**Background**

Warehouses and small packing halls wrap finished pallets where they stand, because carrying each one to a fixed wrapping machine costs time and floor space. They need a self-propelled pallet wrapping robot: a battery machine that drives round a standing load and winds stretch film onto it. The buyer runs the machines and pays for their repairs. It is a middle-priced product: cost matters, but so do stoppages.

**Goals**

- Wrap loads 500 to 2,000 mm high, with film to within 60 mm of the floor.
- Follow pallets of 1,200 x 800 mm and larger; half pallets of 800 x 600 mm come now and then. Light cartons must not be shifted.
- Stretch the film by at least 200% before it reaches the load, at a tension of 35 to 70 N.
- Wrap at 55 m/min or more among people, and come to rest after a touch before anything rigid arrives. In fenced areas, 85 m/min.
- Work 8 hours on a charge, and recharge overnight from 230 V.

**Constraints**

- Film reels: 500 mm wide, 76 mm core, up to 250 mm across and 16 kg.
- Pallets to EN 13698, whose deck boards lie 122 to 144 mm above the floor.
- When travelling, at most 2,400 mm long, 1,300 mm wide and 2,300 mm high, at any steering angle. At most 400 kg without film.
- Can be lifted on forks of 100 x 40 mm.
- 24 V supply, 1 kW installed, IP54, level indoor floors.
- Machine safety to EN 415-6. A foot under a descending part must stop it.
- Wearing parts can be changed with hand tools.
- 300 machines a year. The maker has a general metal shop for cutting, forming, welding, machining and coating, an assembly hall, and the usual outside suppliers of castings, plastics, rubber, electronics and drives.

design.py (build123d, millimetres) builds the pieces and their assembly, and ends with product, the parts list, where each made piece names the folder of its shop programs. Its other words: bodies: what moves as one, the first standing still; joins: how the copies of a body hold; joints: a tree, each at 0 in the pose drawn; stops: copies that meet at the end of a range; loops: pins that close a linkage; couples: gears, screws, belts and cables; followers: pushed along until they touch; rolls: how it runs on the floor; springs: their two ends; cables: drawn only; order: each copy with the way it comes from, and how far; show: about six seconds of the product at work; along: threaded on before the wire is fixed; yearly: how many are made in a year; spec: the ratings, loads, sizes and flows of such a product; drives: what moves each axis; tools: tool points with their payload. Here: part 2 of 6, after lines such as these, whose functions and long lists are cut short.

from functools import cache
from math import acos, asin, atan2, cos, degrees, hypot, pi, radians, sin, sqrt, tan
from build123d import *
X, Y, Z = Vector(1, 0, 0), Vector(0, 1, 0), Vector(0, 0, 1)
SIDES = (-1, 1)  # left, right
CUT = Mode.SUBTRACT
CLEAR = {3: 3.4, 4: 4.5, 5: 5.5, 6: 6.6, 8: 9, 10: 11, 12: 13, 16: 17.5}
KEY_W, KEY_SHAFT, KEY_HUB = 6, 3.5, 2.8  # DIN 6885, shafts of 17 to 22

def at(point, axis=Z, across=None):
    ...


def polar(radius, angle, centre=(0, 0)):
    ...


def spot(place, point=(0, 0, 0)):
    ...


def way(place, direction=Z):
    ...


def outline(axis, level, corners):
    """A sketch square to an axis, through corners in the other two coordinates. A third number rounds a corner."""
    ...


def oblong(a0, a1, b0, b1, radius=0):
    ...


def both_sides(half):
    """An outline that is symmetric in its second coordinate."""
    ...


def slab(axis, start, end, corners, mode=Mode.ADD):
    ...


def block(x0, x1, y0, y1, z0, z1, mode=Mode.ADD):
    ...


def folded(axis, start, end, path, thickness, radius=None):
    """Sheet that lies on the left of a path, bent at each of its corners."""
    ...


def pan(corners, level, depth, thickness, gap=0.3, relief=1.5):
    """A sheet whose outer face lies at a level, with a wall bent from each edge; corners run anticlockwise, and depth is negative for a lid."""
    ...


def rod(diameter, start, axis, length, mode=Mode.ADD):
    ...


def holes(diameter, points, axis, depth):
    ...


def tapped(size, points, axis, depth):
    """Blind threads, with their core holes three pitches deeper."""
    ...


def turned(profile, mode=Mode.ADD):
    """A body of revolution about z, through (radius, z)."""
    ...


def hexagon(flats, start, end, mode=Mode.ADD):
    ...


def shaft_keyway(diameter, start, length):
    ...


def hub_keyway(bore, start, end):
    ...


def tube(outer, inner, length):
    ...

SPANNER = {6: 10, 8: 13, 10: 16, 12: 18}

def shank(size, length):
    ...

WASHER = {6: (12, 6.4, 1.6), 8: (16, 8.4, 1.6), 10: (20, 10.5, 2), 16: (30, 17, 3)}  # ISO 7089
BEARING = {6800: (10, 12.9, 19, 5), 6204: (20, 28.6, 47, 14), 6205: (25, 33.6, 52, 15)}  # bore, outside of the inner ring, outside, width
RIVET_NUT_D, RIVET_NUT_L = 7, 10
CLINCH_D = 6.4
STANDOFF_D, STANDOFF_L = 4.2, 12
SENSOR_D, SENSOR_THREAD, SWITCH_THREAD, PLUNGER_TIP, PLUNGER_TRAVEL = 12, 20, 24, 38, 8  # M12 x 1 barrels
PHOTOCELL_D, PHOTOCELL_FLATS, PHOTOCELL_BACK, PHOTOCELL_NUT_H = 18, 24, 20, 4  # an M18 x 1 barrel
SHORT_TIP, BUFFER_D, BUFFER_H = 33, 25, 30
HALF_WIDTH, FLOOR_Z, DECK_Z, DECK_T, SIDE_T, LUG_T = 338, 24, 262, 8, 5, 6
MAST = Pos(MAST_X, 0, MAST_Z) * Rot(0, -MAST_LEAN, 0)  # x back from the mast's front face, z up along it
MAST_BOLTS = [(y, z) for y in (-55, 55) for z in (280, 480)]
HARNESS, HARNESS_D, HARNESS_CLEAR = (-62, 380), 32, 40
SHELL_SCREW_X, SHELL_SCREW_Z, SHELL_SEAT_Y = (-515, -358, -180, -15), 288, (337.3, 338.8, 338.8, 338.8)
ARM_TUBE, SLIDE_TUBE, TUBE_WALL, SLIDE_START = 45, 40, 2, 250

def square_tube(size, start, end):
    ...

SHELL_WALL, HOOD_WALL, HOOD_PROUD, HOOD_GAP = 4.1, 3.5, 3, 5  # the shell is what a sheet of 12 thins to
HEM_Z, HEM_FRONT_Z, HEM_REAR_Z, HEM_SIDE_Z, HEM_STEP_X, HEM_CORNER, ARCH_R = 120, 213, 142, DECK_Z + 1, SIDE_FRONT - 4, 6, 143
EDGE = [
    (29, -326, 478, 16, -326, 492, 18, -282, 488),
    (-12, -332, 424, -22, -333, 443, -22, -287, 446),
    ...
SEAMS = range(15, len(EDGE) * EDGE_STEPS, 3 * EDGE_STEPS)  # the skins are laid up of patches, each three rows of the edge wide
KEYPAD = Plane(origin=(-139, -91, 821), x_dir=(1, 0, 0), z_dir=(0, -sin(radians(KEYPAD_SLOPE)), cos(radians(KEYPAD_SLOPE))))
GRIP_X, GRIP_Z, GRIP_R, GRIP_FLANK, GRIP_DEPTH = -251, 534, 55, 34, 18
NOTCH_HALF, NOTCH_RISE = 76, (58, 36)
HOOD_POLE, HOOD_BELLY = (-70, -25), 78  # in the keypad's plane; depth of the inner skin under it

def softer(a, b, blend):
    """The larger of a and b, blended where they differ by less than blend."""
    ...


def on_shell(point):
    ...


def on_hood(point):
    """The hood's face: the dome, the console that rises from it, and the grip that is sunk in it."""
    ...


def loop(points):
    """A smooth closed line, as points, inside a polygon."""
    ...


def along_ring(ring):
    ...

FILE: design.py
def skin(lines, spans, rounds):
    """Bands of rings from line to line. spans: (rings, the face they lie on or None); rounds: the setback of the blend at each inner line."""

    def set_back(ring, other, face, setback):
        points = []
        for p, q, tangent in zip(ring, other, along_ring(ring)):
            ray = (face(p + (q - p).normalized() * setback) if face else q) - p
            ray -= tangent * ray.dot(tangent)
            r = p + ray.normalized() * (setback if face else min(setback, 0.45 * ray.length))
            points.append(face(r) if face else r)
        return points

    bands, start = [], lines[0]
    for k, (count, face) in enumerate(spans):
        last = k == len(spans) - 1
        end = lines[k + 1] if last else set_back(lines[k + 1], lines[k], face, rounds[k])
        between = [[(face or Vector)(a + (b - a) * (i / (count - 1))) for a, b in zip(start, end)] for i in range(1, count - 1)]
        bands.append([start, *between, end])
        if not last:
            start = set_back(lines[k + 1], lines[k + 2], spans[k + 1][1], rounds[k])
            bands.append([end, *([a * (1 - t) ** 2 + b * (2 * t * (1 - t)) + c * t * t for a, b, c in zip(end, lines[k + 1], start)] for t in (0.2, 0.35, 0.5, 0.65, 0.8)), start])
    return bands


def inner_skin(bands, wall):
    """The same bands, one wall further in."""
    rings = [bands[0][0], *(ring for band in bands for ring in band[1:])]
    moved = []
    for k, ring in enumerate(rings):
        before, after, points = rings[max(k - 1, 0)], rings[min(k + 1, len(rings) - 1)], []
        for a, p, b, tangent in zip(before, ring, after, along_ring(ring)):
            back, on = p - a, b - p
            ray = back * (on.length / back.length) + on * (back.length / on.length) if 0 < k < len(rings) - 1 else b - a
            points.append(p + tangent.cross(ray).normalized() * wall)
        moved.append(points)
    starts = [sum(len(band) - 1 for band in bands[:k]) for k in range(len(bands))]
    return [moved[s : s + len(band)] for s, band in zip(starts, bands)]


def ring_wire(ring):
    """The ring as splines that run smoothly into each other at the seams."""
    edges, count = [], len(ring)
    for a, b in zip(SEAMS, (*SEAMS[1:], SEAMS[0] + count)):
        ends = [(ring[(k + 1) % count] - ring[(k - 1) % count]) / 2 for k in (a, b)]
        edges.append(Edge.make_spline([ring[k % count] for k in range(a, b + 1)], ends, parameters=list(range(b - a + 1)), scale=False))
    return Wire(edges)


def band_faces(bands):
    return [face for band in bands for face in Shell.make_loft([ring_wire(ring) for ring in band], ruled=len(band) == 2).faces()]


def sewn(faces):
    solid = Solid(Shell(faces))
    return solid if solid.volume > 0 else Solid(solid.wrapped.Reversed())


def walled(bands, wall):
    """A wall of even thickness behind the bands, open at both ends."""
    inner = inner_skin(bands, wall)
    return sewn(band_faces([*bands, [bands[-1][-1], inner[-1][-1]], *inner, [inner[0][0], bands[0][0]]]))


def pole_ring(ring, radius, depth):
    """A circle parallel to the keypad, with a point for each of the ring's."""
    pole = Vector(*HOOD_POLE, -depth)
    flat = [KEYPAD.to_local_coords(p) - pole for p in ring]
    return [KEYPAD.from_local_coords(pole + Vector(p.X, p.Y, 0).normalized() * radius) for p in flat]


@cache
def shell_bands():
    crest, rim, seat = (loop([row[k : k + 3] for row in EDGE]) for k in (0, 3, 6))
    crest, belly = [on_shell(p) for p in crest], pole_ring(seat, 90, HOOD_BELLY + 40)
    gutter = []
    for r, s, b, tangent in zip(rim, seat, belly, along_ring(seat)):
        down, inward = ((v - tangent * v.dot(tangent)).normalized() for v in (s - r, b - s))
        gutter.append(s + (down - inward) * (HOOD_GAP / max(down.cross(inward).length, 0.6)))
    hem = []
    for p in crest:
        for _ in range(5):
            p = on_shell(Vector(p.X, p.Y, HEM_Z))
        hem.append(Vector(p.X, p.Y, HEM_Z))
    return skin([hem, crest, gutter, belly], [(14, on_shell), (2, None), (2, None)], [13, 9])


@cache
def hood_bands():
    def notched(p, rise):
        return p + Vector(0, 0, rise * softer(1 - abs((p.X - GRIP_X) / NOTCH_HALF) ** 2.4, 0, 0.25) * (p.Y < 0))

    rim, seat = ([notched(p, rise) for p in loop([row[k : k + 3] for row in EDGE])] for k, rise in zip((3, 6), NOTCH_RISE))
    rim = [on_hood(p) for p in rim]
    bands = skin([pole_ring(seat, 90, HOOD_BELLY), seat, rim, pole_ring(rim, 40, 0)], [(2, None), (2, None), (42, on_hood)], [11, 11])
    return [[[KEYPAD.to_local_coords(p) for p in ring] for ring in band] for band in bands]


HATCH = [(140, -270, 60), (180, -120, 100), (180, 155, 50), (-290, 150, 110), (-372, 30, 100), (-365, -200, 100), (-310, -296, 60), (100, -296, 40)]  # in the keypad's plane
MAST_NOTCH = (87, 105, 8)
BELLY_D, SPOT_FACE = 200, 13
KEYPAD_WINDOW = [(112, 94, 6), (-112, 94, 6), (-112, 74, 3), (-139, 74, 6), (-139, -74, 6), (-112, -74, 3), (-112, -86, 6), (112, -86, 6), (112, -74, 3), (139, -74, 6), (139, 74, 6), (112, 74, 3)]
KEYPAD_SCREWS = [(i * 139, j * 88) for i in SIDES for j in SIDES]
HINGE_X, HINGE_AXIS, HINGE_HALF, HINGE_PAD, HOOD_SWING = (-215, -50), (204, 773), 30, 2, 90
# Each leaf: how far the cover under it slopes, how far below the pin that cover lies, and how far out its screws stand.
HOOD_LEAF, SHELL_LEAF = (30.6, 7.1, -38), (43, 12.1, 36)
LOCK, LOCK_D, LOCK_L, LOCK_CAM = at((GRIP_X, -301.6, 517), (0, -0.98, 0.2), X), 19, 65, 55
LOCK_SKIN, LOCK_SLANT, LOCK_NUT_Z, LOCK_NUT = -43.7, 15.5, -50, (26, LOCK_D, 5)  # the hood's inner skin slants under the nut
WEDGE_D, WEDGE_WALL = 25, 2.5
KEEPER, KEEPER_T = at((GRIP_X, -261.7, 455.1), (0, -0.871, 0.491), X), 3  # its screw's head stands in the hood's notch
HOOD_BUFFERS = [at((GRIP_X + s * 150, -267, z), (0.05 * s, 0.85, -0.525)) for s, z in zip(SIDES, (466.3, 466.1))]
PAD_GAP, PAD_PITCH = 1.6, 36  # the rivet nuts stand this high in a pad
# A gas spring carries the open hood. It stands on a post behind the tray, and pushes on a bracket under the hood's inner skin
STRUT_X, STRUT_FOOT, STRUT_D, BALL_D, BALL_H, STUD_L, STRUT_POST_T = -20, (-120, 530), 15, 10, 11, 13, 5
STRUT_SEAT, STRUT_SLANT, STRUT_BALL = Pos(STRUT_X, 115, 728.5) * Rot(-5.8, 0, 0), Rot(0, 190.5, 0), (0, -10, -22)
STRUT_PAD = STRUT_SEAT * STRUT_SLANT * Rot(0, 0, 90)
STRUT_NUTS = [STRUT_PAD * Pos(s * PAD_PITCH / 2, 0, 0) for s in SIDES]
STRUT_ENDS = [Vector(STRUT_X, *STRUT_FOOT), spot(STRUT_SEAT, STRUT_BALL)]
STRUT = at(STRUT_ENDS[0], STRUT_ENDS[1] - STRUT_ENDS[0], X)
STRUT_L = (STRUT_ENDS[1] - STRUT_ENDS[0]).length
STRUT_OPEN = spot(Pos(0, *HINGE_AXIS) * Rot(-HOOD_SWING, 0, 0), STRUT_ENDS[1] - Vector(0, *HINGE_AXIS)) - STRUT_ENDS[0]
STRUT_STROKE, STRUT_GLAND = STRUT_OPEN.length - STRUT_L, (60, 75)


def leaf_place(x, leaf):
    """On a hinge's pin: x along it, z square to the cover under that leaf."""
    return Pos(x, *HINGE_AXIS) * Rot(-leaf[0], 0, 0)


def leaf_screws(leaf):
    return [leaf_place(x, leaf) * Pos(s * PAD_PITCH / 2, leaf[2], -leaf[1]) for x in HINGE_X for s in SIDES]


def make_shell():
    notch_x, notch_y, corner = MAST_NOTCH
    with BuildPart() as part:
        add(walled(shell_bands(), SHELL_WALL))
        slab("y", -400, 400, [(-800, 0), (400, 0), (400, HEM_REAR_Z), (0, HEM_REAR_Z), (0, HEM_SIDE_Z), (HEM_STEP_X, HEM_SIDE_Z, HEM_CORNER), (HEM_STEP_X, HEM_FRONT_Z), (-800, HEM_FRONT_Z)], CUT)
        rod(2 * ARCH_R, (0, -400, HEM_SIDE_Z - ARCH_R), Y, 800, CUT)
        slab("z", 0, 800, oblong(notch_x, 400, -notch_y, notch_y, corner), CUT)
        extrude(KEYPAD * outline("z", 0, HATCH), 275, dir=-KEYPAD.z_dir, mode=CUT)
        for s in SIDES:
            holes(CLEAR[6], [(x, s * 330, SHELL_SCREW_Z) for x in SHELL_SCREW_X], Y * s, 20)
            holes(SPOT_FACE, [(x, s * y, SHELL_SCREW_Z) for x, y in zip(SHELL_SCREW_X, SHELL_SEAT_Y)], Y * s, 5)
        holes(CLEAR[5], [spot(KEEPER, (0, 0, 3))], -way(KEEPER), 12)
        nuts = leaf_screws(SHELL_LEAF)
        holes(RIVET_NUT_D, [spot(p, (0, 0, 3)) for p in nuts], -way(nuts[0]), 12)
    return part.part


def make_hood():
    """Hollow and double-walled; it lies in the keypad's frame."""
    local = KEYPAD.location.inverse()
    with BuildPart() as part:
        add(walled(hood_bands(), HOOD_WALL))
        slab("z", -10, 5, KEYPAD_WINDOW, CUT)
        rod(BELLY_D, (*HOOD_POLE, -50), -Z, 80, CUT)
        holes(RIVET_NUT_D, [(*p, 2) for p in KEYPAD_SCREWS], -Z, 10)
        for nuts in (leaf_screws(HOOD_LEAF), STRUT_NUTS):
            holes(RIVET_NUT_D, [spot(local * p, (0, 0, 3)) for p in nuts], -way(local * nuts[0]), 12)
        holes(LOCK_D, [spot(local * LOCK, (0, 0, 5))], -way(local * LOCK), 70)
    return part.part


def hinge_leaf(leaf, knuckles):
    _, drop, out = leaf
    under, side = PAD_GAP - drop, out / abs(out)
    block(-HINGE_HALF, HINGE_HALF, side * 9, out + side * 9, under, under + 3)
    for a, b in knuckles:
        slab("x", a, b, [(0, 3), (0, -3), (side * 9, under), (side * 14, under), (side * 14, under + 3)])
        rod(12, (a, 0, 0), X, b - a)
    holes(CLEAR[5], [(s * PAD_PITCH / 2, out, under) for s in SIDES], Z, 3)


def make_hood_leaf():
    with BuildPart() as part:
        hinge_leaf(HOOD_LEAF, [(-13.9, 13.9)])
        rod(6.1, (-14, 0, 0), X, 28, CUT)
    return part.part


def make_shell_leaf():
    with BuildPart() as part:
        hinge_leaf(SHELL_LEAF, [(-HINGE_HALF, -14), (14, HINGE_HALF)])
        rod(6, (-14, 0, 0), X, 28)
    return part.part


def make_hinge_pad():
    with BuildPart() as part:
        slab("z", 0, HINGE_PAD, oblong(-HINGE_HALF, HINGE_HALF, -9, 9, 2))
        holes(9, [(s * PAD_PITCH / 2, 0, 0) for s in SIDES], Z, HINGE_PAD)
    return part.part


def make_strut_bracket():
    slant, out = way(STRUT_SLANT), BALL_H + BRACKET_T
    face = lambda x: (x, (PAD_GAP - x * slant.X) / slant.Z)
    with BuildPart() as part:
        folded("y", -HINGE_HALF, 6, [(out, STRUT_BALL[2] - 11), face(out), face(-3)], BRACKET_T)
        extrude(STRUT_SLANT * outline("z", PAD_GAP, [(10, -HINGE_HALF, 3), (10, HINGE_HALF, 3), (-8, HINGE_HALF, 3), (-8, -HINGE_HALF)]), BRACKET_T, dir=slant)
        holes(CLEAR[5], [(0, s * PAD_PITCH / 2, 0) for s in SIDES], slant, 10)
        holes(CLEAR[6], [STRUT_BALL], X, out)
    return part.part


def make_strut_post():
    (y, z), x, half = STRUT_FOOT, STRUT_X + BALL_H, CLEAR[6] / 2
    with BuildPart() as part:
        slab("x", x, x + STRUT_POST_T, [(y - 34, DECK_Z), (y + 26, DECK_Z), (y + 15, z + 12, 4), (y - 15, z + 12, 4)])
        slab("x", x, x + STRUT_POST_T, oblong(y - half, y + half, z - half, z + 20, half), CUT)
    return part.part


def ball_socket(z):
    with Locations((0, 0, z)):
        Sphere(8)
        Sphere(BALL_D / 2 + 0.05, mode=CUT)
    block(3, 9, -9, 9, z - 8, z + 8, CUT)


def make_strut_rod():
    piston = STRUT_GLAND[1] + STRUT_STROKE
    with BuildPart() as part:
        turned([(0, 6), (5, 6), (5, 25), (3, 25), (3, piston), (6.4, piston), (6.4, piston + 8), (0, piston + 8)])
        ball_socket(0)
    return part.part


def make_strut_tube():
    (start, gland), end, r = STRUT_GLAND, STRUT_L - 25, STRUT_D / 2
    with BuildPart() as part:
        turned([(3.05, start), (r, start, 2), (r, end, 2), (5, end), (5, STRUT_L - 6), (0, STRUT_L - 6), (0, end - 8), (6.5, end - 8), (6.5, gland), (3.05, gland)])
        ball_socket(STRUT_L)
    return part.part


def make_ball_stud():  # DIN 71803 C 10, M6; the ball lies at the origin
    with BuildPart() as part:
        Sphere(BALL_D / 2)
        rod(6, (0, 0, 0), Z, BALL_H + STUD_L)
        hexagon(SPANNER[6], BALL_H - 3, BALL_H)
    return part.part


def make_lock_barrel():
    with BuildPart() as part:
        turned([(6.05, 2 - LOCK_L), (LOCK_D / 2, 2 - LOCK_L), (LOCK_D / 2, 0), (12, 0), (12, 2.5), (9.5, 5), (6.05, 5)])
    return part.part


def make_lock_wedge():
    with BuildPart() as part:
        turned(oblong(WEDGE_D / 2 - WEDGE_WALL, WEDGE_D / 2, LOCK_NUT_Z, LOCK_SKIN + 10))
        split(bisect_by=Plane((0, 0, LOCK_SKIN), z_dir=Z.rotate(Axis.X, -LOCK_SLANT)), keep=Keep.BOTTOM)
    return part.part


def make_lock_plug():
    with BuildPart() as part:
        rod(12, (0, 0, 1.8 - LOCK_L), Z, LOCK_L + 2.2)
        block(-4, 4, -4, 4, -LOCK_L - 1, 0)
        block(-1, 1, -4, 4, 0, 4, CUT)
        tapped(5, [(0, 0, -LOCK_L - 1)], Z, 10)
    return part.part


def make_lock_tongue():
    with BuildPart() as part:
        slab("z", -LOCK_L - 1.2, 1.8 - LOCK_L, oblong(-9, 9, -LOCK_CAM, 9, 8))
        block(-4.05, 4.05, -4.05, 4.05, -2 * LOCK_L, 0, CUT)
    return part.part


def make_lock_keeper():
    """The lock's tongue bears on it, behind the shell's lip."""
    with BuildPart() as part:
        slab("z", -KEEPER_T, 0, oblong(-8, 8, -7, 16, 2))
        holes(5, [(0, 0, 0)], -Z, KEEPER_T)
    return part.part


# ---------------------------------------------------------------- mast and lift

MAST_H, MAST_DEEP, MAST_HALF, MAST_CHAMFER, MAST_LIP, MAST_T, MAST_BEND = 1980, 162, 102, 16, 62, 3, 6
MAST_INSIDE = MAST_HALF - MAST_T
STRIP_T, STRIP_SLOT, STRIP_SCREW_Y, STRIP_MID, STRIP_L = 1.5, 25, 75, MAST_H / 2, 1972
STRIP_SCREW_Z = [STRIP_MID + 545 * (k - 1.5) for k in range(4)]
SPARE_D, SPARE_X, SPARE_Z = 5, 45, (1645, 1840)  # two open holes in the left wall
CAP_T, CAP_DROP, CAP_TABS, EYE_X = 4, 24, (14, 134), 26
EYE_D, EYE_THREAD = 12, 20.5  # for 340 kg: it hoists the mast onto its seat, and the whole robot is lifted by its fork pockets
EYE_BAR_W, EYE_BAR_T, EYE_BAR_HALF = 45, 20, 93
RAIL_X, RAIL_T, RAIL_W, RAIL_L = 120, 15, 20, 1946  # bright bar, masked from the powder and greased
BACKING_T, BACKING_HALF, BACKING_Z = 10, 78, (6, 520)
BACKING_WINDOWS = [(-58, 36, 145, 255), (-28, 36, 305, 455)]
BACKING_FACE = MAST_T + BACKING_T
CHAIN_PITCH, SPROCKET_TEETH, CHAIN_LINKS, CHAIN_X, CHAIN_Y, HEAD_Z = 12.7, 15, 142, 40, -15, 1880  # ISO 606 08B-1
CHAIN_R = CHAIN_PITCH / 2 / sin(pi / SPROCKET_TEETH)
IDLER_Z = HEAD_Z - CHAIN_LINKS * CHAIN_PITCH
LIFT_RPM, LIFT_RATIO = 1800, 100  # 18 rpm at the sprocket, 3.4 m/min
LIFT_SHAFT_D, PULSE_X, PULSE_T, PULSE_D, PULSE_TEETH, SPROCKET_HALF = 18, 19, 4, 64, 12, 3.6
HEAD_SHAFT = MAST * at((0, CHAIN_Y, HEAD_Z), X, Y)
FOOT_SHAFT = MAST * at((0, CHAIN_Y, IDLER_Z), X, Y)
LIFT_MOTOR_HOLES = [polar(37.5, 45 + 90 * k) for k in range(4)]
TENSION_T, TENSION_SLOT, TENSION_HALF, TENSION_LUG_Z = 8, 46, 28, IDLER_Z + 40
TENSION_FACE = BACKING_FACE + TENSION_T
FOOT_T, BUFFER_X, RAIL_Y = BACKING_Z[0], 140, MAST_INSIDE - RAIL_W / 2
COVER = [(0, 86), (-45, 86), (-82, 66), (-104, 26)]
COVER_T, COVER_TOP, COVER_SLOPE = 1.5, 1965, (1500, 1574)
COVER_SCREW_Y, COVER_SCREW_Z = 45, (1560, 1945)
LAMP_Z, LAMP_SCREW, MOTOR_WAY = 1435, 18, (-60, 1595)
SWITCH_X, SWITCH_Y = (84, 60), -72  # lower, upper
STRIKER_T, STRIKER_L, STRIKER_HOLES, OVERRUN = 5, 225, (28, 205), 5
SENSOR_HEIGHT, BRACKET_T = 18, 3
PULSE_BRACKET = MAST * at((MAST_T, CHAIN_Y + PULSE_D / 2 + 1.5 + SENSOR_THREAD, HEAD_Z), X, Y)

STROKE, LIFTED, CARRIAGE_LOW = 1655, 662, -13
CARRIAGE = MAST * Pos(0, 0, CARRIAGE_LOW + LIFTED)  # z up from the underside of the carriage
TROLLEY_Z, TROLLEY_X, TROLLEY_T, TROLLEY_HALF, TROLLEY_ARMS, ANCHOR_Z, ANCHOR_T = (49, 324), 140, 8, 86, (76, 290), 169, 10
LUG_LINKS, LUG_Y, CHAIN_PIN_D, TROLLEY_WAY = (82, 85), (CHAIN_Y + CHAIN_R - 6, 34), 4.45, 32  # the chain's two ends, in links from the upper sprocket
# The carriage's flat cable hangs in one loop between two screwed clamps, in a shaft that a partition shuts off from the chain
FLAT_T, FLAT_W, FLAT_Y, FLAT_X, FLAT_Z = 6.5, 24, 75, (BACKING_FACE, 92), 960  # the faces that it is clamped to; the height of the fixed clamp
FLAT_CLAMP_HALF, FLAT_CLAMP_H, FLAT_SCREW, FLAT_THREAD = 21, 10, 16, 9
FLAT_HOLES = [(FLAT_X[1], FLAT_Y + s * FLAT_SCREW, ANCHOR_Z + ANCHOR_T / 2) for s in SIDES]
FLAT_CLAMPS = [MAST * at((FLAT_X[0], FLAT_Y, FLAT_Z), X, Y), CARRIAGE * at((FLAT_X[1], FLAT_Y, ANCHOR_Z + ANCHOR_T / 2), -X, Y)]
PARTITION_T, PARTITION_X, PARTITION_Y, PARTITION_Z = 2, 96, 47.5, (110, 1000)
# The fixed leads rise in a front corner, behind welded straps
STRAP_T, STRAP_X, STRAP_Y, STRAP_H, STRAP_FOOT = 2, 22, 62, 20, 14
STRAPS = [*(MAST * Pos(0, 0, z) for z in (560, 1000, 1400, 1760)), MAST * Pos(0, 0, 1820) * Rot(180, 0, 0)]
SLIDER_L, SLIDER_Y, SLIDER_PLAY, SLIDER_HOLES = 50, (26, 96), 0.3, [(50, -14), (50, 14)]  # their screws are reached between the mast's lips
SLIDERS = [CARRIAGE * Pos(RAIL_X, 0, z) * Rot(a, 0, 0) for z in (TROLLEY_Z[0] + SLIDER_L / 2, TROLLEY_ARMS[1] - 7) for a in (0, 180)]
FRAME_X = 205
MOUNT_HOLES = [(y, z) for y in (-10, 60) for z in (125, 240)]
STRIKER_Z = (CARRIAGE_LOW + ANCHOR_Z + ANCHOR_T - PLUNGER_TIP + OVERRUN, CARRIAGE_LOW + ANCHOR_Z + PLUNGER_TIP + STROKE - OVERRUN)
STRIKERS = [MAST * Pos(SWITCH_X[0], -MAST_INSIDE, STRIKER_Z[0] - STRIKER_T), MAST * Pos(SWITCH_X[1], -MAST_INSIDE, STRIKER_Z[1] + STRIKER_T) * Rot(0, 180, 0)]
LIFT_SWITCHES = [CARRIAGE * at((SWITCH_X[0], SWITCH_Y, ANCHOR_Z + ANCHOR_T)), CARRIAGE * at((SWITCH_X[1], SWITCH_Y, ANCHOR_Z), -Z)]


def make_mast():
    half = [(MAST_DEEP, MAST_LIP), (MAST_DEEP, MAST_HALF - MAST_CHAMFER), (MAST_DEEP - MAST_CHAMFER, MAST_HALF), (0, MAST_HALF)]
    with BuildPart() as part:
        folded("z", 0, MAST_H - CAP_T, both_sides(half), MAST_T, MAST_BEND)
        block(CAP_TABS[0] - 0.3, CAP_TABS[1] + 0.3, -MAST_HALF, MAST_HALF, MAST_H - CAP_DROP, MAST_H, CUT)
        holes(CLEAR[10], [(0, *p) for p in MAST_BOLTS], X, MAST_T)
        holes(HARNESS_CLEAR, [(0, *HARNESS)], X, MAST_T)
        holes(CLEAR[8], [(0, CHAIN_Y + s * TENSION_SLOT, IDLER_Z) for s in SIDES], X, MAST_T)
        holes(56, [(0, CHAIN_Y, HEAD_Z)], X, MAST_T)
        holes(CLEAR[6], [(0, CHAIN_Y + y, HEAD_Z + z) for y, z in LIFT_MOTOR_HOLES], X, MAST_T)
        holes(CLEAR[5], [(0, s * COVER_SCREW_Y, z) for s in SIDES for z in COVER_SCREW_Z], X, MAST_T)
        holes(CLEAR[4], [(0, 0, LAMP_Z + s * LAMP_SCREW) for s in SIDES], X, MAST_T)
        holes(16, [(0, 0, LAMP_Z), (0, *MOTOR_WAY)], X, MAST_T)
        holes(CLINCH_D, [(MAST_DEEP, s * STRIP_SCREW_Y, z) for s in SIDES for z in STRIP_SCREW_Z], -X, MAST_T)
        holes(SPARE_D, [(SPARE_X, -MAST_HALF, z) for z in SPARE_Z], Y, MAST_T)
        for z in STRIKER_HOLES:  # the lower striker is set in slots
            z += STRIKER_Z[0] - STRIKER_T
            slab("y", -MAST_HALF, -MAST_INSIDE, oblong(SWITCH_X[0] - 2.75, SWITCH_X[0] + 2.75, z - 5, z + 60, 2.75), CUT)
    return part.part


def make_mast_cap():
    edge, bend, under = MAST_HALF - 2 * CAP_T, CAP_TABS, MAST_H - CAP_T
    with BuildPart() as part:
        folded("x", *bend, [(MAST_HALF, MAST_H - CAP_DROP), (MAST_HALF, MAST_H), (-MAST_HALF, MAST_H), (-MAST_HALF, MAST_H - CAP_DROP)], CAP_T)
        folded("y", 1 - STRIP_SLOT, STRIP_SLOT - 1, [(MAST_DEEP + STRIP_T, MAST_H - CAP_DROP), (MAST_DEEP + STRIP_T, MAST_H), (100, MAST_H)], CAP_T)
        front = [(0, MAST_HALF, MAST_BEND + MAST_T), (bend[0] - 4, MAST_HALF), (bend[0] - 4, edge - 2), (bend[0], edge - 2)]
        rear = [(bend[1], edge - 2), (bend[1] + 4, edge - 2), (bend[1] + 4, MAST_HALF), (MAST_DEEP - MAST_CHAMFER, MAST_HALF), (MAST_DEEP, MAST_HALF - MAST_CHAMFER), (MAST_DEEP, STRIP_SLOT + 3), (MAST_DEEP - 9, STRIP_SLOT + 3), (MAST_DEEP - 9, STRIP_SLOT - 1)]
        slab("z", under, MAST_H, both_sides(front + rear))
        holes(CLEAR[EYE_D], [(EYE_X, 0, under)], Z, CAP_T)
    return part.part


def make_lifting_eye():  # DIN 580 M12
    with BuildPart() as part:
        turned([*shank(EYE_D, EYE_THREAD), (15, 0), (15, 5), (8.5, 10), (0, 10)])
        with Locations(at((0, 0, 26), Y)):
            Torus(21, 6)
    return part.part


def make_eye_bar():
    with BuildPart() as part:
        block(MAST_T, MAST_T + EYE_BAR_W, -EYE_BAR_HALF, EYE_BAR_HALF, -EYE_BAR_T, 0)
        holes(EYE_D, [(EYE_X, 0, 0)], -Z, EYE_BAR_T)
    return part.part


def make_guide_rail():
    with BuildPart() as part:
        block(-RAIL_T / 2, RAIL_T / 2, -RAIL_W / 2, RAIL_W / 2, 0, RAIL_L)
        tapped(6, [(0, 0, 0)], Z, 14)
    return part.part


def make_backing_plate():
    (y, z), r = HARNESS, HARNESS_CLEAR / 2
    with BuildPart() as part:
        slab("x", MAST_T, BACKING_FACE, oblong(-BACKING_HALF, BACKING_HALF, *BACKING_Z, 5))
        holes(10, [(MAST_T, *p) for p in MAST_BOLTS], X, BACKING_T)
        holes(8, [(MAST_T, CHAIN_Y + s * TENSION_SLOT, IDLER_Z) for s in SIDES], X, BACKING_T)
        slab("x", MAST_T, BACKING_FACE, oblong(-MAST_HALF - r, y + r, z - r, z + r, r), CUT)
        for window in BACKING_WINDOWS:
            slab("x", MAST_T, BACKING_FACE, oblong(*window, 20), CUT)
    return part.part


def make_tension_lug():
    with BuildPart() as part:
        slab("z", 0, 10, [(0, -12), (18, -12, 5), (18, 12, 5), (0, 12)])
        holes(8, [(TENSION_T, 0, 0)], Z, 10)
    return part.part


def make_tension_plate():
    with BuildPart() as part:
        slab("z", BACKING_FACE, TENSION_FACE, oblong(-58, 58, -TENSION_HALF, TENSION_HALF, 5))
        for s in SIDES:
            slab("z", BACKING_FACE, TENSION_FACE, oblong(s * TENSION_SLOT - 4.5, s * TENSION_SLOT + 4.5, -15, 15, 4.5), CUT)
        holes(16.3, [(0, 0, BACKING_FACE)], Z, TENSION_T)
    return part.part


def make_idler_axle():
    start, end = CHAIN_X - 5.5, CHAIN_X + 5.3
    with BuildPart() as part:
        turned([(0, BACKING_FACE + 2), (7.5, BACKING_FACE + 2), (8, BACKING_FACE + 2.5), (8, TENSION_FACE), (10.5, TENSION_FACE), (10.5, start), (7.49, start), (7.49, end - 0.5), (7, end), (0, end)])
        tapped(6, [(0, 0, end)], -Z, 14)
    return part.part


def sprocket_teeth():
    rod(2 * CHAIN_R + 7, (0, 0, CHAIN_X - SPROCKET_HALF), Z, 2 * SPROCKET_HALF)
    gap = outline("z", 0, [(CHAIN_R - 8.8, 0, 4.4), (CHAIN_R + 6, -8.6), (CHAIN_R + 6, 8.6)])
    extrude([Rot(0, 0, 360 * k / SPROCKET_TEETH) * gap for k in range(SPROCKET_TEETH)], 2 * CHAIN_X, dir=Z, mode=CUT)


def make_drive_sprocket():
    with BuildPart() as part:
        sprocket_teeth()
        rod(42, (0, 0, PULSE_X + PULSE_T), Z, CHAIN_X - PULSE_X - PULSE_T)
        rod(LIFT_SHAFT_D + 0.04, (0, 0, 0), Z, 2 * CHAIN_X, CUT)
        hub_keyway(LIFT_SHAFT_D, 0, 2 * CHAIN_X)
    return part.part


def make_idler_sprocket():
    with BuildPart() as part:
        sprocket_teeth()
        rod(35, (0, 0, CHAIN_X - 5.5), Z, 11)
        rod(21.5, (0, 0, 0), Z, 2 * CHAIN_X, CUT)
    return part.part


def make_idler_bearing():
    return tube(21, 15, 11)


def make_pulse_wheel():
    step = 360 / PULSE_TEETH
    with BuildPart() as part:
        rod(PULSE_D, (0, 0, 0), Z, PULSE_T)
        notch = outline("z", 0, oblong(PULSE_D / 2 - 8, PULSE_D, -4, 4, 2))
        extrude([Rot(0, 0, step * (k + 0.5)) * notch for k in range(PULSE_TEETH)], PULSE_T, dir=Z, mode=CUT)
        rod(LIFT_SHAFT_D + 0.3, (0, 0, 0), Z, PULSE_T, CUT)
        block(0, LIFT_SHAFT_D / 2 + KEY_HUB, -KEY_W / 2 - 0.1, KEY_W / 2 + 0.1, 0, PULSE_T, CUT)
    return part.part

def make_chain():
    """In the frame of the upper sprocket."""
    span, wrap = CHAIN_LINKS * CHAIN_PITCH, [360 * k / SPROCKET_TEETH for k in range(1, 8)]
    rollers = [(CHAIN_R, -k * CHAIN_PITCH) for k in range(CHAIN_LINKS + 1) if not LUG_LINKS[0] <= k <= LUG_LINKS[1]]
    rollers += [(-CHAIN_R, -(k + 0.5) * CHAIN_PITCH) for k in range(CHAIN_LINKS)]
    rollers += [polar(CHAIN_R, a) for a in wrap] + [polar(CHAIN_R, -a, (0, -span)) for a in wrap]
    with BuildPart() as part:
        for s in SIDES:
            for r, mode in ((CHAIN_R + 5.9, Mode.ADD), (CHAIN_R - 5.9, CUT)):
                slab("z", CHAIN_X + s * 3.9, CHAIN_X + s * 8.4, oblong(-r, r, -span - r, r, r), mode)
        with Locations([(*p, CHAIN_X) for p in rollers]):
            Cylinder(8.5 / 2, 7.8)
        with Locations([(CHAIN_R, -k * CHAIN_PITCH, CHAIN_X) for k in LUG_LINKS]):
            Cylinder(CHAIN_PIN_D / 2, 7.8)
    return part.part


def make_lift_gearmotor():
    with BuildPart() as part:
        slab("z", -72, -6, oblong(-48, 72, -55, 48, 14))
        rod(87, (0, 0, -6), Z, 6)
        rod(55.8, (0, 0, 0), Z, MAST_T)
        rod(64, (40, -55, -42), -Y, 20)
        rod(78, (40, -75, -42), -Y, 175)
        rod(25.1, (0, 0, -50), Z, 60, CUT)
        tapped(6, [(*p, 0) for p in LIFT_MOTOR_HOLES], -Z, 12)
    return part.part


def make_lift_shaft():
    end = CHAIN_X + SPROCKET_HALF - 0.3
    with BuildPart() as part:
        turned([(0, -49.9), (12.5, -49.9), (12.5, PULSE_X), (LIFT_SHAFT_D / 2, PULSE_X), (LIFT_SHAFT_D / 2, end - 0.5), (LIFT_SHAFT_D / 2 - 0.5, end), (0, end)])
        shaft_keyway(LIFT_SHAFT_D, PULSE_X + 0.5, 22)
        tapped(8, [(0, 0, end)], -Z, 17)
    return part.part


def barrel_bracket(barrel, height):
    """The sensor looks along -x from the back of the upright, at x = 0."""
    half = barrel / 2 + 8
    with BuildPart() as part:
        folded("y", -half, half, [(-BRACKET_T, height + half), (-BRACKET_T, 0), (22, 0)], BRACKET_T)
        holes(barrel + 0.4, [(0, 0, height)], -X, BRACKET_T)
    return part.part


def make_sensor_bracket():
    return barrel_bracket(SENSOR_D, SENSOR_HEIGHT)


def striker_angle(length):
    folded("x", -10, 10, [(0, length), (0, 0), (MAST_INSIDE + SWITCH_Y + 9, 0)], STRIKER_T)


def make_lower_striker():
    with BuildPart() as part:
        striker_angle(STRIKER_L)
        holes(5, [(0, 0, z) for z in STRIKER_HOLES], Y, STRIKER_T)
    return part.part


def make_upper_striker():
    with BuildPart() as part:
        striker_angle(40)
    return part.part


def make_mast_foot():
    tab, inside, neck = STRIP_SLOT - 1, MAST_INSIDE - 0.5, MAST_DEEP - 2 * FOOT_T - 4
    with BuildPart() as part:
        folded("y", -tab, tab, [(RAIL_X, 0), (MAST_DEEP, 0), (MAST_DEEP, 30)], FOOT_T)
        slab("z", 0, FOOT_T, both_sides([(MAST_T + 1, 40, 3), (RAIL_X - 30, 40, 10), (RAIL_X - 12, inside, 4), (RAIL_X + 14, inside, 4), (neck, 60, 10), (neck, tab)]))
        holes(CLEAR[6], [(RAIL_X, s * RAIL_Y, 0) for s in SIDES], Z, FOOT_T)
        holes(6, [(BUFFER_X, 0, 0)], Z, FOOT_T)
    return part.part


def make_cover_strip():
    half, face = STRIP_L / 2, MAST_DEEP + STRIP_T
    with BuildPart() as part:
        folded("z", -half, half, [(face - 13, STRIP_SLOT), (face, STRIP_SLOT), (face, MAST_HALF - MAST_CHAMFER - 2)], STRIP_T, 2 * STRIP_T)
        holes(6.2, [(face, STRIP_SCREW_Y, z - STRIP_MID) for z in STRIP_SCREW_Z], -X, STRIP_T)
    return part.part


def make_head_cover():
    """Faceted, open below, and cut on the slant there."""
    depth = COVER[-1][0]
    with BuildPart() as part:
        folded("z", COVER_SLOPE[0], COVER_TOP, both_sides(COVER), COVER_T, 3)
        for (x0, y0), (x1, y1) in zip(both_sides(COVER), both_sides(COVER)[1:]):
            a, b = Vector(x0, y0), Vector(x1, y1)
            low = [COVER_SLOPE[0] + (COVER_SLOPE[1] - COVER_SLOPE[0]) * x / depth for x in (x0, x1)]
            length = (b - a).length
            facet = Plane(origin=a, x_dir=b - a, z_dir=(b - a).cross(Z))
            extrude(facet * outline("z", 0, [(-2, 0), (length + 2, 0), (length + 2, low[1]), (length - 3, low[1]), (3, low[0]), (-2, low[0])]), 4, both=True, mode=CUT)
    return part.part


def make_head_lid():
    t, inside = MAST_T, [(-12, 86 - COVER_T), (-44.6, 86 - COVER_T, 3), (-80.9, 64.9, 3), (-102.5, 25.6, 3)]
    with BuildPart() as part:
        folded("y", -60, 60, [(0, COVER_TOP - 32), (0, COVER_TOP), (-30, COVER_TOP)], t)
        slab("z", COVER_TOP - t, COVER_TOP, both_sides([(-9, 60), (-9, 63), (-1, 63), (-1, 86 - COVER_T), *inside[1:]]))
        holes(CLINCH_D, [(0, s * COVER_SCREW_Y, COVER_SCREW_Z[1]) for s in SIDES], -X, t)
    return part.part


def make_head_strap():
    with BuildPart() as part:
        slab("x", -MAST_T, 0, oblong(COVER_T - 86, 86 - COVER_T, COVER_SCREW_Z[0] - 15, COVER_SCREW_Z[0] + 15))
        holes(CLINCH_D, [(0, s * COVER_SCREW_Y, COVER_SCREW_Z[0]) for s in SIDES], -X, MAST_T)
    return part.part


def make_lamp_base():
    with BuildPart() as part:
        turned([(0, 0), (29, 0), (29, 18), (0, 18)])
        tapped(4, [(s * LAMP_SCREW, 0, 0) for s in SIDES], Z, 10)
    return part.part


def make_lamp_lens():
    with BuildPart() as part:
        turned([(25, 18), (28, 18), (28, 56, 27), (0, 56), (0, 53), (25, 53, 24)])
    return part.part


def slider_screws():
    return [tuple(spot(CARRIAGE.inverse() * place, (0, *p)))[1:] for place in SLIDERS for p in SLIDER_HOLES]


def make_trolley_plate():
    with BuildPart() as part:
        slab("x", TROLLEY_X, TROLLEY_X + TROLLEY_T, oblong(-TROLLEY_HALF, TROLLEY_HALF, *TROLLEY_Z, 5))
        for y, z in slider_screws():  # the sliders are set against the rails in slots
            slab("x", TROLLEY_X, TROLLEY_X + TROLLEY_T, oblong(y - 4.8, y + 4.8, z - 3.3, z + 3.3, 3.3), CUT)
        holes(TROLLEY_WAY, [(TROLLEY_X, 0, TROLLEY_ARMS[1])], X, TROLLEY_T)
    return part.part


def make_trolley_arm():
    with BuildPart() as part:
        square_tube(SLIDE_TUBE, TROLLEY_X + TROLLEY_T, FRAME_X - TROLLEY_T)
    return part.part


def make_trolley_flange():
    """Its corners are cut away, so that a socket reaches the sliders' screws."""
    (low, high), (under, over), neck = TROLLEY_Z, (MOUNT_HOLES[0][1] - 20, MOUNT_HOLES[1][1] + 16), SLIDER_HOLES[0][0] - 12
    side = lambda y, s: [(s * neck, low, 8), (s * neck, under, 8), (y, under, 8), (y, over, 8), (s * neck, over, 8), (s * neck, high, 8)]
    with BuildPart() as part:
        slab("x", FRAME_X - TROLLEY_T, FRAME_X, side(TROLLEY_HALF, 1) + side(-58, -1)[::-1])
        holes(8, [(FRAME_X, *p) for p in MOUNT_HOLES], -X, TROLLEY_T)
        holes(TROLLEY_WAY + 6, [(FRAME_X, 0, TROLLEY_ARMS[1])], -X, TROLLEY_T)
    return part.part


def make_chain_anchor():
    """An arm reaches round the partition's edge, for the cable's clamp."""
    top, edge, face, tip = ANCHOR_Z + ANCHOR_T, LUG_Y[1] + 9, FLAT_X[1], FLAT_Y + FLAT_CLAMP_HALF
    arm = [(TROLLEY_X, 62), (109, 70, 5), (109, tip, 3), (face, tip), (face, FLAT_Y - FLAT_CLAMP_HALF), (PARTITION_X + 5, FLAT_Y - FLAT_CLAMP_HALF, 3), (PARTITION_X + 5, edge, 3)]
    with BuildPart() as part:
        slab("z", ANCHOR_Z, top, [(52, -58, 3), (46, -58, 3), (46, -86, 5), (98, -86, 5), (98, -58, 5), (TROLLEY_X, -58), *arm, (26, edge, 5), (26, 24, 2), (52, 24, 3)])
        block(CHAIN_X - LUG_T / 2 - 0.2, CHAIN_X + LUG_T / 2 + 0.2, 0, LUG_Y[1], ANCHOR_Z, top, CUT)
        holes(SENSOR_D, [(x, SWITCH_Y, ANCHOR_Z) for x in SWITCH_X], Z, ANCHOR_T)
        tapped(4, FLAT_HOLES, X, FLAT_THREAD)
    return part.part


def make_chain_lug():
    """Each end of the chain is pinned to it by a connecting link."""
    top, bottom = (HEAD_Z - k * CHAIN_PITCH - CARRIAGE_LOW - LIFTED for k in LUG_LINKS)
    near, far = LUG_Y
    with BuildPart() as part:
        slab("x", CHAIN_X - LUG_T / 2, CHAIN_X + LUG_T / 2, [(near, bottom - 7, 5), (far, bottom - 7, 8), (far, top + 7, 8), (near, top + 7, 5)])
        holes(4.5, [(CHAIN_X - LUG_T / 2, CHAIN_Y + CHAIN_R, z) for z in (top, bottom)], X, LUG_T)
    return part.part


def make_cable_clamp():
    with BuildPart() as part:
        slab("z", 0, FLAT_CLAMP_H, centred(0, 0, 2 * FLAT_CLAMP_HALF, ANCHOR_T, 2))
        slab("y", -ANCHOR_T, ANCHOR_T, centred(0, 0, FLAT_W, 2 * FLAT_T, 2), CUT)
        holes(CLEAR[4], [(s * FLAT_SCREW, 0, 0) for s in SIDES], Z, FLAT_CLAMP_H)
    return part.part


def make_clamp_pad():
    with BuildPart() as part:
        slab("z", -BACKING_T, 0, centred(0, 0, 2 * FLAT_CLAMP_HALF, 20, 3))
        holes(4, [(s * FLAT_SCREW, 0, 0) for s in SIDES], -Z, BACKING_T)
    return part.part


def make_partition():
    (low, high), step = PARTITION_Z, BACKING_Z[1] + 1
    with BuildPart() as part:
        slab("y", PARTITION_Y, PARTITION_Y + PARTITION_T, [(BACKING_FACE, low), (PARTITION_X, low, 20), (PARTITION_X, high, 40), (MAST_T, high), (MAST_T, step), (BACKING_FACE, step)])
    return part.part


def make_cable_strap():
    side, front = STRAP_T - MAST_INSIDE, MAST_T + STRAP_T
    with BuildPart() as part:
        folded("z", -STRAP_H / 2, STRAP_H / 2, [(STRAP_X + STRAP_FOOT, side), (STRAP_X + STRAP_T, side), (STRAP_X + STRAP_T, -STRAP_Y), (front, -STRAP_Y), (front, STRAP_FOOT - STRAP_Y)], STRAP_T)
    return part.part


def make_slider():
    half = TROLLEY_X - RAIL_X
    with BuildPart() as part:
        block(-half, half, *SLIDER_Y, -SLIDER_L / 2, SLIDER_L / 2)
        block(-RAIL_T / 2 - SLIDER_PLAY, RAIL_T / 2 + SLIDER_PLAY, MAST_INSIDE - RAIL_W - SLIDER_PLAY, MAST_HALF, -SLIDER_L, SLIDER_L, CUT)
        tapped(6, [(half, *p) for p in SLIDER_HOLES], -X, 20)
    return part.part


# ---------------------------------------------------------------- pre-stretch carriage

BASE_T, TOP_Z, TOP_T, BACK_T = 5, 539, 6, 3
TOP_FACE = TOP_Z + TOP_T
SKIN_LEFT, SKIN_RIGHT, SKIN_REAR, SKIN_CHAMFER = -60, 338, 504, (466, 15)
LID_T, LID_Z, LID_SCREW = 1.5, (541, 628), (320, 559)
DOOR_T, DOOR_TOP, DOOR_START, DOOR_PIVOT, DOOR_SWING = 1.5, 583, 420, (485, 238), 90
GUARD_TUBE, GUARD_TUBE_L = 32, DOOR_TOP + 3 - TOP_FACE
SHELF_T, SHELF_Z = 5, (13, 526)  # the door's shelves and the dancer's arms
PLATE_EDGE = [(410, SKIN_LEFT + 2, 10), (463, -55, 3), (500, 17, 10), (500, 253, 15), (485, 253), (485, 262), (500, 262, 2), (500, 335, 4), (FRAME_X, 335)]
# The top plate is screwed to three lugs in the back plate and to one post. The back plate's left flange runs out in a foot, under the reel's load
BACK_Y, BACK_FLANGES, BACK_TOE = (SKIN_LEFT + 2, PLATE_EDGE[-1][1]), (238, 330), (320, 20, 48)  # the foot's end, and its height there and at the flange
TOP_LUG_HALF, TOP_LUG_T, TIE_POST, TIE_POST_D = 12, 8, (362, 128), 16
TOP_LUG_IN = BACK_T + TOP_LUG_HALF
TOP_LUGS = [(FRAME_X + TOP_LUG_IN, BACK_Y[0] + TOP_LUG_IN), (FRAME_X + TOP_LUG_IN, BACK_Y[1] - TOP_LUG_IN), (298, BACK_Y[1] - TOP_LUG_IN)]
# The motor's gear meshes with both rollers' gears, so that both turn the same way: 3.5 : 1 between them, 250% stretch
MODULE, SLOW_TEETH, FAST_TEETH, BACKLASH, GEAR_W, GEAR_BOSS = 2, 77, 22, 0.1, 10, 11
STRETCH_RPM, STRETCH_RATIO = 3000, 25  # 420 rpm at the fast roller, 99 m/min of film
LIGHTENING = [polar(46, 30 + 60 * k) for k in range(6)]
SLOW_AT, MOTOR_ANGLE = (418, 48), 126
MOTOR_AT = polar(MODULE * SLOW_TEETH, MOTOR_ANGLE, SLOW_AT)
FAST_AT = polar(MODULE * (SLOW_TEETH + FAST_TEETH) / 2, 0, MOTOR_AT)
ROLLER_D, CORE_D, CORE_WALL, ROLLER_Z, ROLLER_BEARING, JOURNAL_D = 75, 65, 2, (17, 527), 6204, 20
PLUG_SEAT, PLUG_L, PLUG_GRIP, PLUG_HOLLOW = 61.5, 24, 0.08, (40, 17)  # the core is bored at each end, and its plugs are pressed in
GUARD = [(FRAME_X + 2, SKIN_LEFT + 0.5), (328, SKIN_LEFT + 0.5), (372, 21), (372, 180), (FAST_AT[0] - ROLLER_D / 2 - 4, 180)]  # its lip keeps fingers out of the fast roller
GUARD_T, GUARD_SCREW_X, GUARD_SCREW_Z = 1.5, 222, (26, 273, 520)
VENT_X, VENT_Z, VENT_RINGS, GUARD_SPARE = 280, (85, 463), (9, 21, 33), (230, 110)
HOUSING_FLOOR, GEAR_SEAT, HOUSING_SPIGOT, HOUSING_HOLES = 4, 42, 41.98, [polar(29.5, 30 + 120 * k) for k in range(3)]
JOURNAL_Z = TOP_FACE + HOUSING_FLOOR
GEAR_Z = JOURNAL_Z + BEARING[ROLLER_BEARING][3]
GEAR_TOP = GEAR_Z + GEAR_BOSS + GEAR_W
GEAR_BORE, GEAR_KEY = JOURNAL_D + 0.04, (GEAR_Z + 2, 16)
STUB_Z = 14
STRETCH_MOTOR_HOLES = [polar(33, 45 + 90 * k) for k in range(4)]
IDLER_D, IDLER_WALL, IDLER_ROD_D, IDLER_BEARING, FILM_Z, FILM_W = 22, 2, 12, 6800, 22, 500
STRETCH_IDLER_D, STRETCH_IDLER_WALL = 25, 3.5  # steel, between the rollers: under 470 N it tilts its bearings by 6 minutes
DANCER_PIVOT, DANCER_ARM, DANCER_ANGLE, DANCER_SWING = (385, 305), 55, 255, 30  # it moves from 30 to 80 N of film tension
# With the door open, the film is laid from the entry idler across the backs of both rollers; shutting it, the door's two idlers push the film 145 degrees round each.
# From the fast roller it makes a U-turn round the dancer, and leaves by the fixed exit idler, so the angle to the load doesn't reach the dancer.
IDLERS = [(394, -45), (445, 300), (384, 0), (399, 122), polar(DANCER_ARM, DANCER_ANGLE, DANCER_PIVOT)]
PIVOT_D, PIVOT_L, BUSH_D = 12, 572, 16
PIVOT_SHIM = (18, 12.2, 1.5)  # the door and the dancer stand on these, and have as much play above; a long weldment gets a thinner one
CAM_Z, CAM_T, CAM_R, CAM_THROW, CAM_HALF, CAM_ARM, CAM_STOP, CAM_STOP_D = 557, 10, 21, 5, 10, 45, 38, 10
CROSS_PIN_D, CROSS_PIN_L, CROSS_PIN_WAY = 5, 32, Vector(polar(1, 135))  # it misses the flank that the sensor reads
CAM_LEAD = degrees(asin((CAM_HALF + CAM_STOP_D / 2) / CAM_STOP))
CAM_STOPS = [polar(CAM_STOP, a, DANCER_PIVOT) for a in (DANCER_ANGLE - CAM_LEAD, DANCER_ANGLE + DANCER_SWING + CAM_LEAD)]
DANCER_SPRING, DANCER_SPRING_Z = dict(wire=3, outer=22, active_coils=27, free_length=114), 582  # 70 to 170 N
DANCER_HOOKS, ANCHOR_D, ANCHOR_SPIGOT = [polar(CAM_ARM, DANCER_ANGLE, DANCER_PIVOT), (235, 290)], 14, 10
DANCER_SPRING_WAY = (Vector(DANCER_HOOKS[1]) - Vector(DANCER_HOOKS[0])).normalized()
DANCER_SEATS = [Vector(*hook, DANCER_SPRING_Z) + DANCER_SPRING_WAY * reach for reach, hook in zip((4.3, -ANCHOR_D / 2), DANCER_HOOKS)]
DANCER_SPRING_L = (DANCER_SEATS[1] - DANCER_SEATS[0]).length
DANCER_BRACKET = CARRIAGE * Pos(DANCER_PIVOT[0] - CAM_R - 3 - SENSOR_THREAD, DANCER_PIVOT[1], TOP_FACE) * Rot(0, 0, 180)
PHOTOCELL_X, PHOTOCELL_HEIGHT = 265, 21  # it looks at the load, 400 to 1000 away
PHOTOCELL_BRACKET = CARRIAGE * Pos(PHOTOCELL_X, SKIN_RIGHT - 3 - SENSOR_THREAD, TOP_FACE) * Rot(0, 0, -90)
CHAMFER_WAY = Vector(SKIN_REAR - SKIN_CHAMFER[0], SKIN_CHAMFER[1] - SKIN_LEFT).normalized()
LATCH_FACE = at(Vector(SKIN_CHAMFER[0], SKIN_LEFT) + CHAMFER_WAY * 34, CHAMFER_WAY.cross(Z), CHAMFER_WAY)  # x across the door's slanted face, y up
LATCH_Z, LATCH_W, LATCH_L, LATCH_DEPTH, LATCH_THROW, LATCH_HOLE = (66, 478), 28, 88, 15, 9, 8.8
LATCHES = [CARRIAGE * LATCH_FACE * Pos(0, z, 0) * Rot(0, 0, a) for z, a in zip(LATCH_Z, (0, 180))]
LATCH_BOLT = tuple(spot(LATCH_FACE, (0, 0, -LATCH_DEPTH)))[:2]
MAGNET_Z, MAGNET_SCREWS = 565, (-7.5, 7.5)
DOOR_SENSOR = LATCH_FACE * at((0, TOP_FACE, -24), Y, X)
REEL_AT, SPINDLE_D, SPINDLE_BORE, SPINDLE_H, REEL_D, REEL_CORE = (352, -195), 16, 16.5, 398, 152, 76  # the 3 inch film core
REEL = CARRIAGE * Pos(*REEL_AT, 0)
HUB_Z, HUB_TOP, HUB_FLAT, DRAG_COLLAR_Z = BASE_T + 2, 92, 30, 111
DRAG_SPRING = dict(wire=2.2, outer=24, active_coils=3, free_length=23)
DRAG_SPRING_L = DRAG_COLLAR_Z - HUB_TOP - WASHER[SPINDLE_D][2]
REEL_HUB = REEL * Rot(0, 0, -35)
STRETCH_BOARD = at((FRAME_X + STANDOFF_L, 35, 174), X, Y)
TOP_WAY, TOP_WAY_D = (228, 235), 25  # the sensors' plugs pass through it
# A light plate hangs on four pins under the whole carriage and a full reel. Once a foot has lifted it by 2 at the switch, which takes 5.6 at the disc's far edge, it opens both channels of the stop circuit
TRIP_T, TRIP_GAP, TRIP_PIN_D, TRIP_PINS, TRIP_SWITCH_AT = 3, 8, 10, [(222, -10), (262, 318), (484, 318), (428, -44)], (345, 90)
TRIP_Z, TRIP_HEAD_D, TRIP_THREAD = -TRIP_GAP - TRIP_T, 16, 9
TRIP_REEL_D = 260  # the plate reaches 5 past the rim of a full reel
TRIP_SWITCH = CARRIAGE * Pos(*TRIP_SWITCH_AT, SHORT_TIP - TRIP_GAP)


def meshed(teeth, direction):
    """How far a wheel is turned that meshes with the motor's, from this direction."""
    return direction + 180 + (0.5 + direction * SLOW_TEETH / 360) * 360 / teeth


ROLLERS = [CARRIAGE * Pos(*SLOW_AT, 0) * Rot(0, 0, meshed(SLOW_TEETH, MOTOR_ANGLE + 180)), CARRIAGE * Pos(*FAST_AT, 0) * Rot(0, 0, meshed(FAST_TEETH, 0))]
MOTOR_SHAFT = CARRIAGE * Pos(*MOTOR_AT, 0)


def reel_tongue(inset=0):
    x, y = REEL_AT
    return [(232 + inset, SKIN_LEFT + 2 + inset, 10), (x - 36 + inset, y - 48 + inset, 30), (x + 44 - inset, y - 48 + inset, 36), (x + 62 - inset, -120, 60), (x + 62 - inset, inset - 55, 2)]


def make_base_plate():
    with BuildPart() as part:
        slab("z", 0, BASE_T, [(FRAME_X, SKIN_LEFT + 2), *reel_tongue(), *PLATE_EDGE[1:]])
        slab("z", 0, BASE_T, oblong(240, 335, 125, 280, 20), CUT)
        holes(CLEAR[8], [(*p, 0) for p in (TIE_POST, SLOW_AT, FAST_AT)], Z, BASE_T)
        holes(BUSH_D, [(*DOOR_PIVOT, 0), (*DANCER_PIVOT, 0)], Z, BASE_T)
        holes(CLEAR[6], [(*p, 0) for p in IDLERS[:2]], Z, BASE_T)
        holes(LATCH_HOLE, [(*LATCH_BOLT, 0)], Z, BASE_T)
        holes(SPINDLE_D + 0.3, [(*REEL_AT, 0)], Z, BASE_T)
        holes(TRIP_PIN_D + 1, [(*p, 0) for p in TRIP_PINS], Z, BASE_T)
        holes(SENSOR_D, [(*TRIP_SWITCH_AT, 0)], Z, BASE_T)
    return part.part


def make_trip_plate():
    front = FRAME_X + 2
    with BuildPart() as part:
        slab("z", 0, TRIP_T, [(front, SKIN_LEFT + 4, 8), *reel_tongue(2), (462, -53, 5), (498, 18, 10), (498, 333, 8), (front, 333, 8)])
        rod(TRIP_REEL_D, (*REEL_AT, 0), Z, TRIP_T)
        holes(CLEAR[5], [(*p, 0) for p in TRIP_PINS], Z, TRIP_T)
        holes(18, [(*p, 0) for p in (TIE_POST, SLOW_AT, FAST_AT)], Z, TRIP_T)
        holes(14, [(*p, 0) for p in IDLERS[:2]], Z, TRIP_T)
    return part.part


def make_trip_pin():
    r = TRIP_PIN_D / 2
    with BuildPart() as part:
        turned([(0, -TRIP_GAP), (r - 0.5, -TRIP_GAP), (r, 0.5 - TRIP_GAP), (r, BASE_T), (TRIP_HEAD_D / 2, BASE_T), (TRIP_HEAD_D / 2, BASE_T + 4), (0, BASE_T + 4)])
        tapped(5, [(0, 0, -TRIP_GAP)], Z, TRIP_THREAD)
    return part.part


def make_top_plate():
    around = lambda centre, pattern: [(centre[0] + x, centre[1] + y, TOP_Z) for x, y in pattern]
    with BuildPart() as part:
        slab("z", TOP_Z, TOP_FACE, [(FRAME_X, SKIN_LEFT + 2), *PLATE_EDGE])
        holes(CLEAR[8], [(*p, TOP_Z) for p in (*TOP_LUGS, TIE_POST)], Z, TOP_T)
        holes(BUSH_D, [(*DOOR_PIVOT, TOP_Z), (*DANCER_PIVOT, TOP_Z)], Z, TOP_T)
        holes(GEAR_SEAT, [(*p, TOP_Z) for p in (SLOW_AT, FAST_AT, MOTOR_AT)], Z, TOP_T)  # H7, bored in one set-up: they fix the gears' centres
        holes(CLEAR[5], around(SLOW_AT, HOUSING_HOLES) + around(FAST_AT, HOUSING_HOLES), Z, TOP_T)
        holes(CLEAR[6], around(MOTOR_AT, STRETCH_MOTOR_HOLES) + [(*p, TOP_Z) for p in IDLERS[:2]], Z, TOP_T)
        holes(LATCH_HOLE, [(*LATCH_BOLT, TOP_Z)], Z, TOP_T)
        holes(CAM_STOP_D, [(*p, TOP_Z) for p in CAM_STOPS], Z, TOP_T)
        holes(ANCHOR_SPIGOT + 0.3, [(*DANCER_HOOKS[1], TOP_Z)], Z, TOP_T)
        holes(4, [spot(DOOR_SENSOR, (s * 12, 0, -TOP_T)) for s in SIDES], Z, TOP_T)
        holes(TOP_WAY_D, [(*TOP_WAY, TOP_Z)], Z, TOP_T)
    return part.part


def make_back_plate():
    (left, right), (narrow, wide), (toe, low, high) = BACK_Y, BACK_FLANGES, BACK_TOE
    with BuildPart() as part:
        folded("z", BASE_T, TOP_Z, [(wide, right), (FRAME_X, right), (FRAME_X, left), (toe, left)], BACK_T)
        slab("y", left, left + BACK_T, [(toe, low), (toe, TOP_Z), (narrow, TOP_Z), (narrow, high, 20)], CUT)
        holes(CLEAR[8], [(FRAME_X, *p) for p in MOUNT_HOLES], X, BACK_T)
        holes(TROLLEY_WAY, [(FRAME_X, 0, TROLLEY_ARMS[1])], X, BACK_T)
        holes(CLINCH_D, [(GUARD_SCREW_X, left, z) for z in GUARD_SCREW_Z], Y, BACK_T)
        holes(SPARE_D, [(GUARD_SPARE[0], left, GUARD_SPARE[1])], Y, BACK_T)
        holes(STANDOFF_D, [spot(STRETCH_BOARD, (*p, -STANDOFF_L)) for p in STRETCH_HOLES], X, BACK_T)
    return part.part


def make_top_lug():
    with BuildPart() as part:
        slab("z", -TOP_LUG_T, 0, centred(0, 0, 2 * TOP_LUG_HALF, 2 * TOP_LUG_HALF, 4))
        holes(8, [(0, 0, 0)], -Z, TOP_LUG_T)
    return part.part


def make_tie_post():
    with BuildPart() as part:
        rod(TIE_POST_D, (0, 0, 0), Z, TOP_Z - BASE_T)
        tapped(8, [(0, 0, 0)], Z, 17)
        tapped(8, [(0, 0, TOP_Z - BASE_T)], -Z, 17)
    return part.part


def make_motor_guard():
    face = Plane.XZ.offset(-GUARD[0][1])
    with BuildPart() as part:
        folded("z", BASE_T, TOP_Z - 0.5, GUARD, GUARD_T)
        holes(CLEAR[5], [(GUARD_SCREW_X, GUARD[0][1], z) for z in GUARD_SCREW_Z], Y, GUARD_T)
        holes(SPARE_D, [(GUARD_SPARE[0], GUARD[0][1], GUARD_SPARE[1])], Y, GUARD_T)
        with BuildSketch(face):
            for k, radius in enumerate(VENT_RINGS):
                span = 90 - degrees(10 / radius)
                for z in VENT_Z:
                    for a in range(45 * k, 45 * k + 360, 90):
                        SlotArc(Edge.make_circle(radius, Plane((VENT_X, z, 0)), a - span / 2, a + span / 2), 5)
        extrude(amount=-GUARD_T, mode=CUT)
    return part.part


def make_carriage_lid():
    front, (corner, turn), top = FRAME_X - LID_T - 0.5, SKIN_CHAMFER, DOOR_TOP + 3
    with BuildPart() as part:
        pan([(front, SKIN_LEFT), (corner, SKIN_LEFT), (SKIN_REAR, turn), (SKIN_REAR, SKIN_RIGHT), (front, SKIN_RIGHT)], LID_Z[1], LID_Z[0] - LID_Z[1], LID_T)
        slab("y", SKIN_LEFT, SKIN_LEFT + LID_T, [(DOOR_START - 3, 0), (SKIN_REAR, 0), (SKIN_REAR, top), (DOOR_START - 3, top, 31)], CUT)
        block(corner - 5, SKIN_REAR, SKIN_LEFT, DOOR_PIVOT[1] + 21, 0, top, CUT)
        holes(CLEAR[5], [(LID_SCREW[0], SKIN_LEFT, LID_SCREW[1])], Y, SKIN_RIGHT - SKIN_LEFT)
        holes(PHOTOCELL_D + 4, [(PHOTOCELL_X, SKIN_RIGHT, TOP_FACE + PHOTOCELL_HEIGHT)], -Y, LID_T)
    return part.part


def make_lid_lug():
    with BuildPart() as part:
        slab("y", 0, TOP_T, [(-12, 0), (12, 0), (12, 24, 4), (-12, 24, 4)])
        holes(5, [(0, 0, LID_SCREW[1] - TOP_FACE)], Y, TOP_T)
    return part.part


def make_photocell_bracket():
    return barrel_bracket(PHOTOCELL_D, PHOTOCELL_HEIGHT)


def make_finger_guard():
    """It closes the gap at the door's pivot, on the way to the gears."""
    return tube(GUARD_TUBE, GUARD_TUBE - 2 * TUBE_WALL, GUARD_TUBE_L)
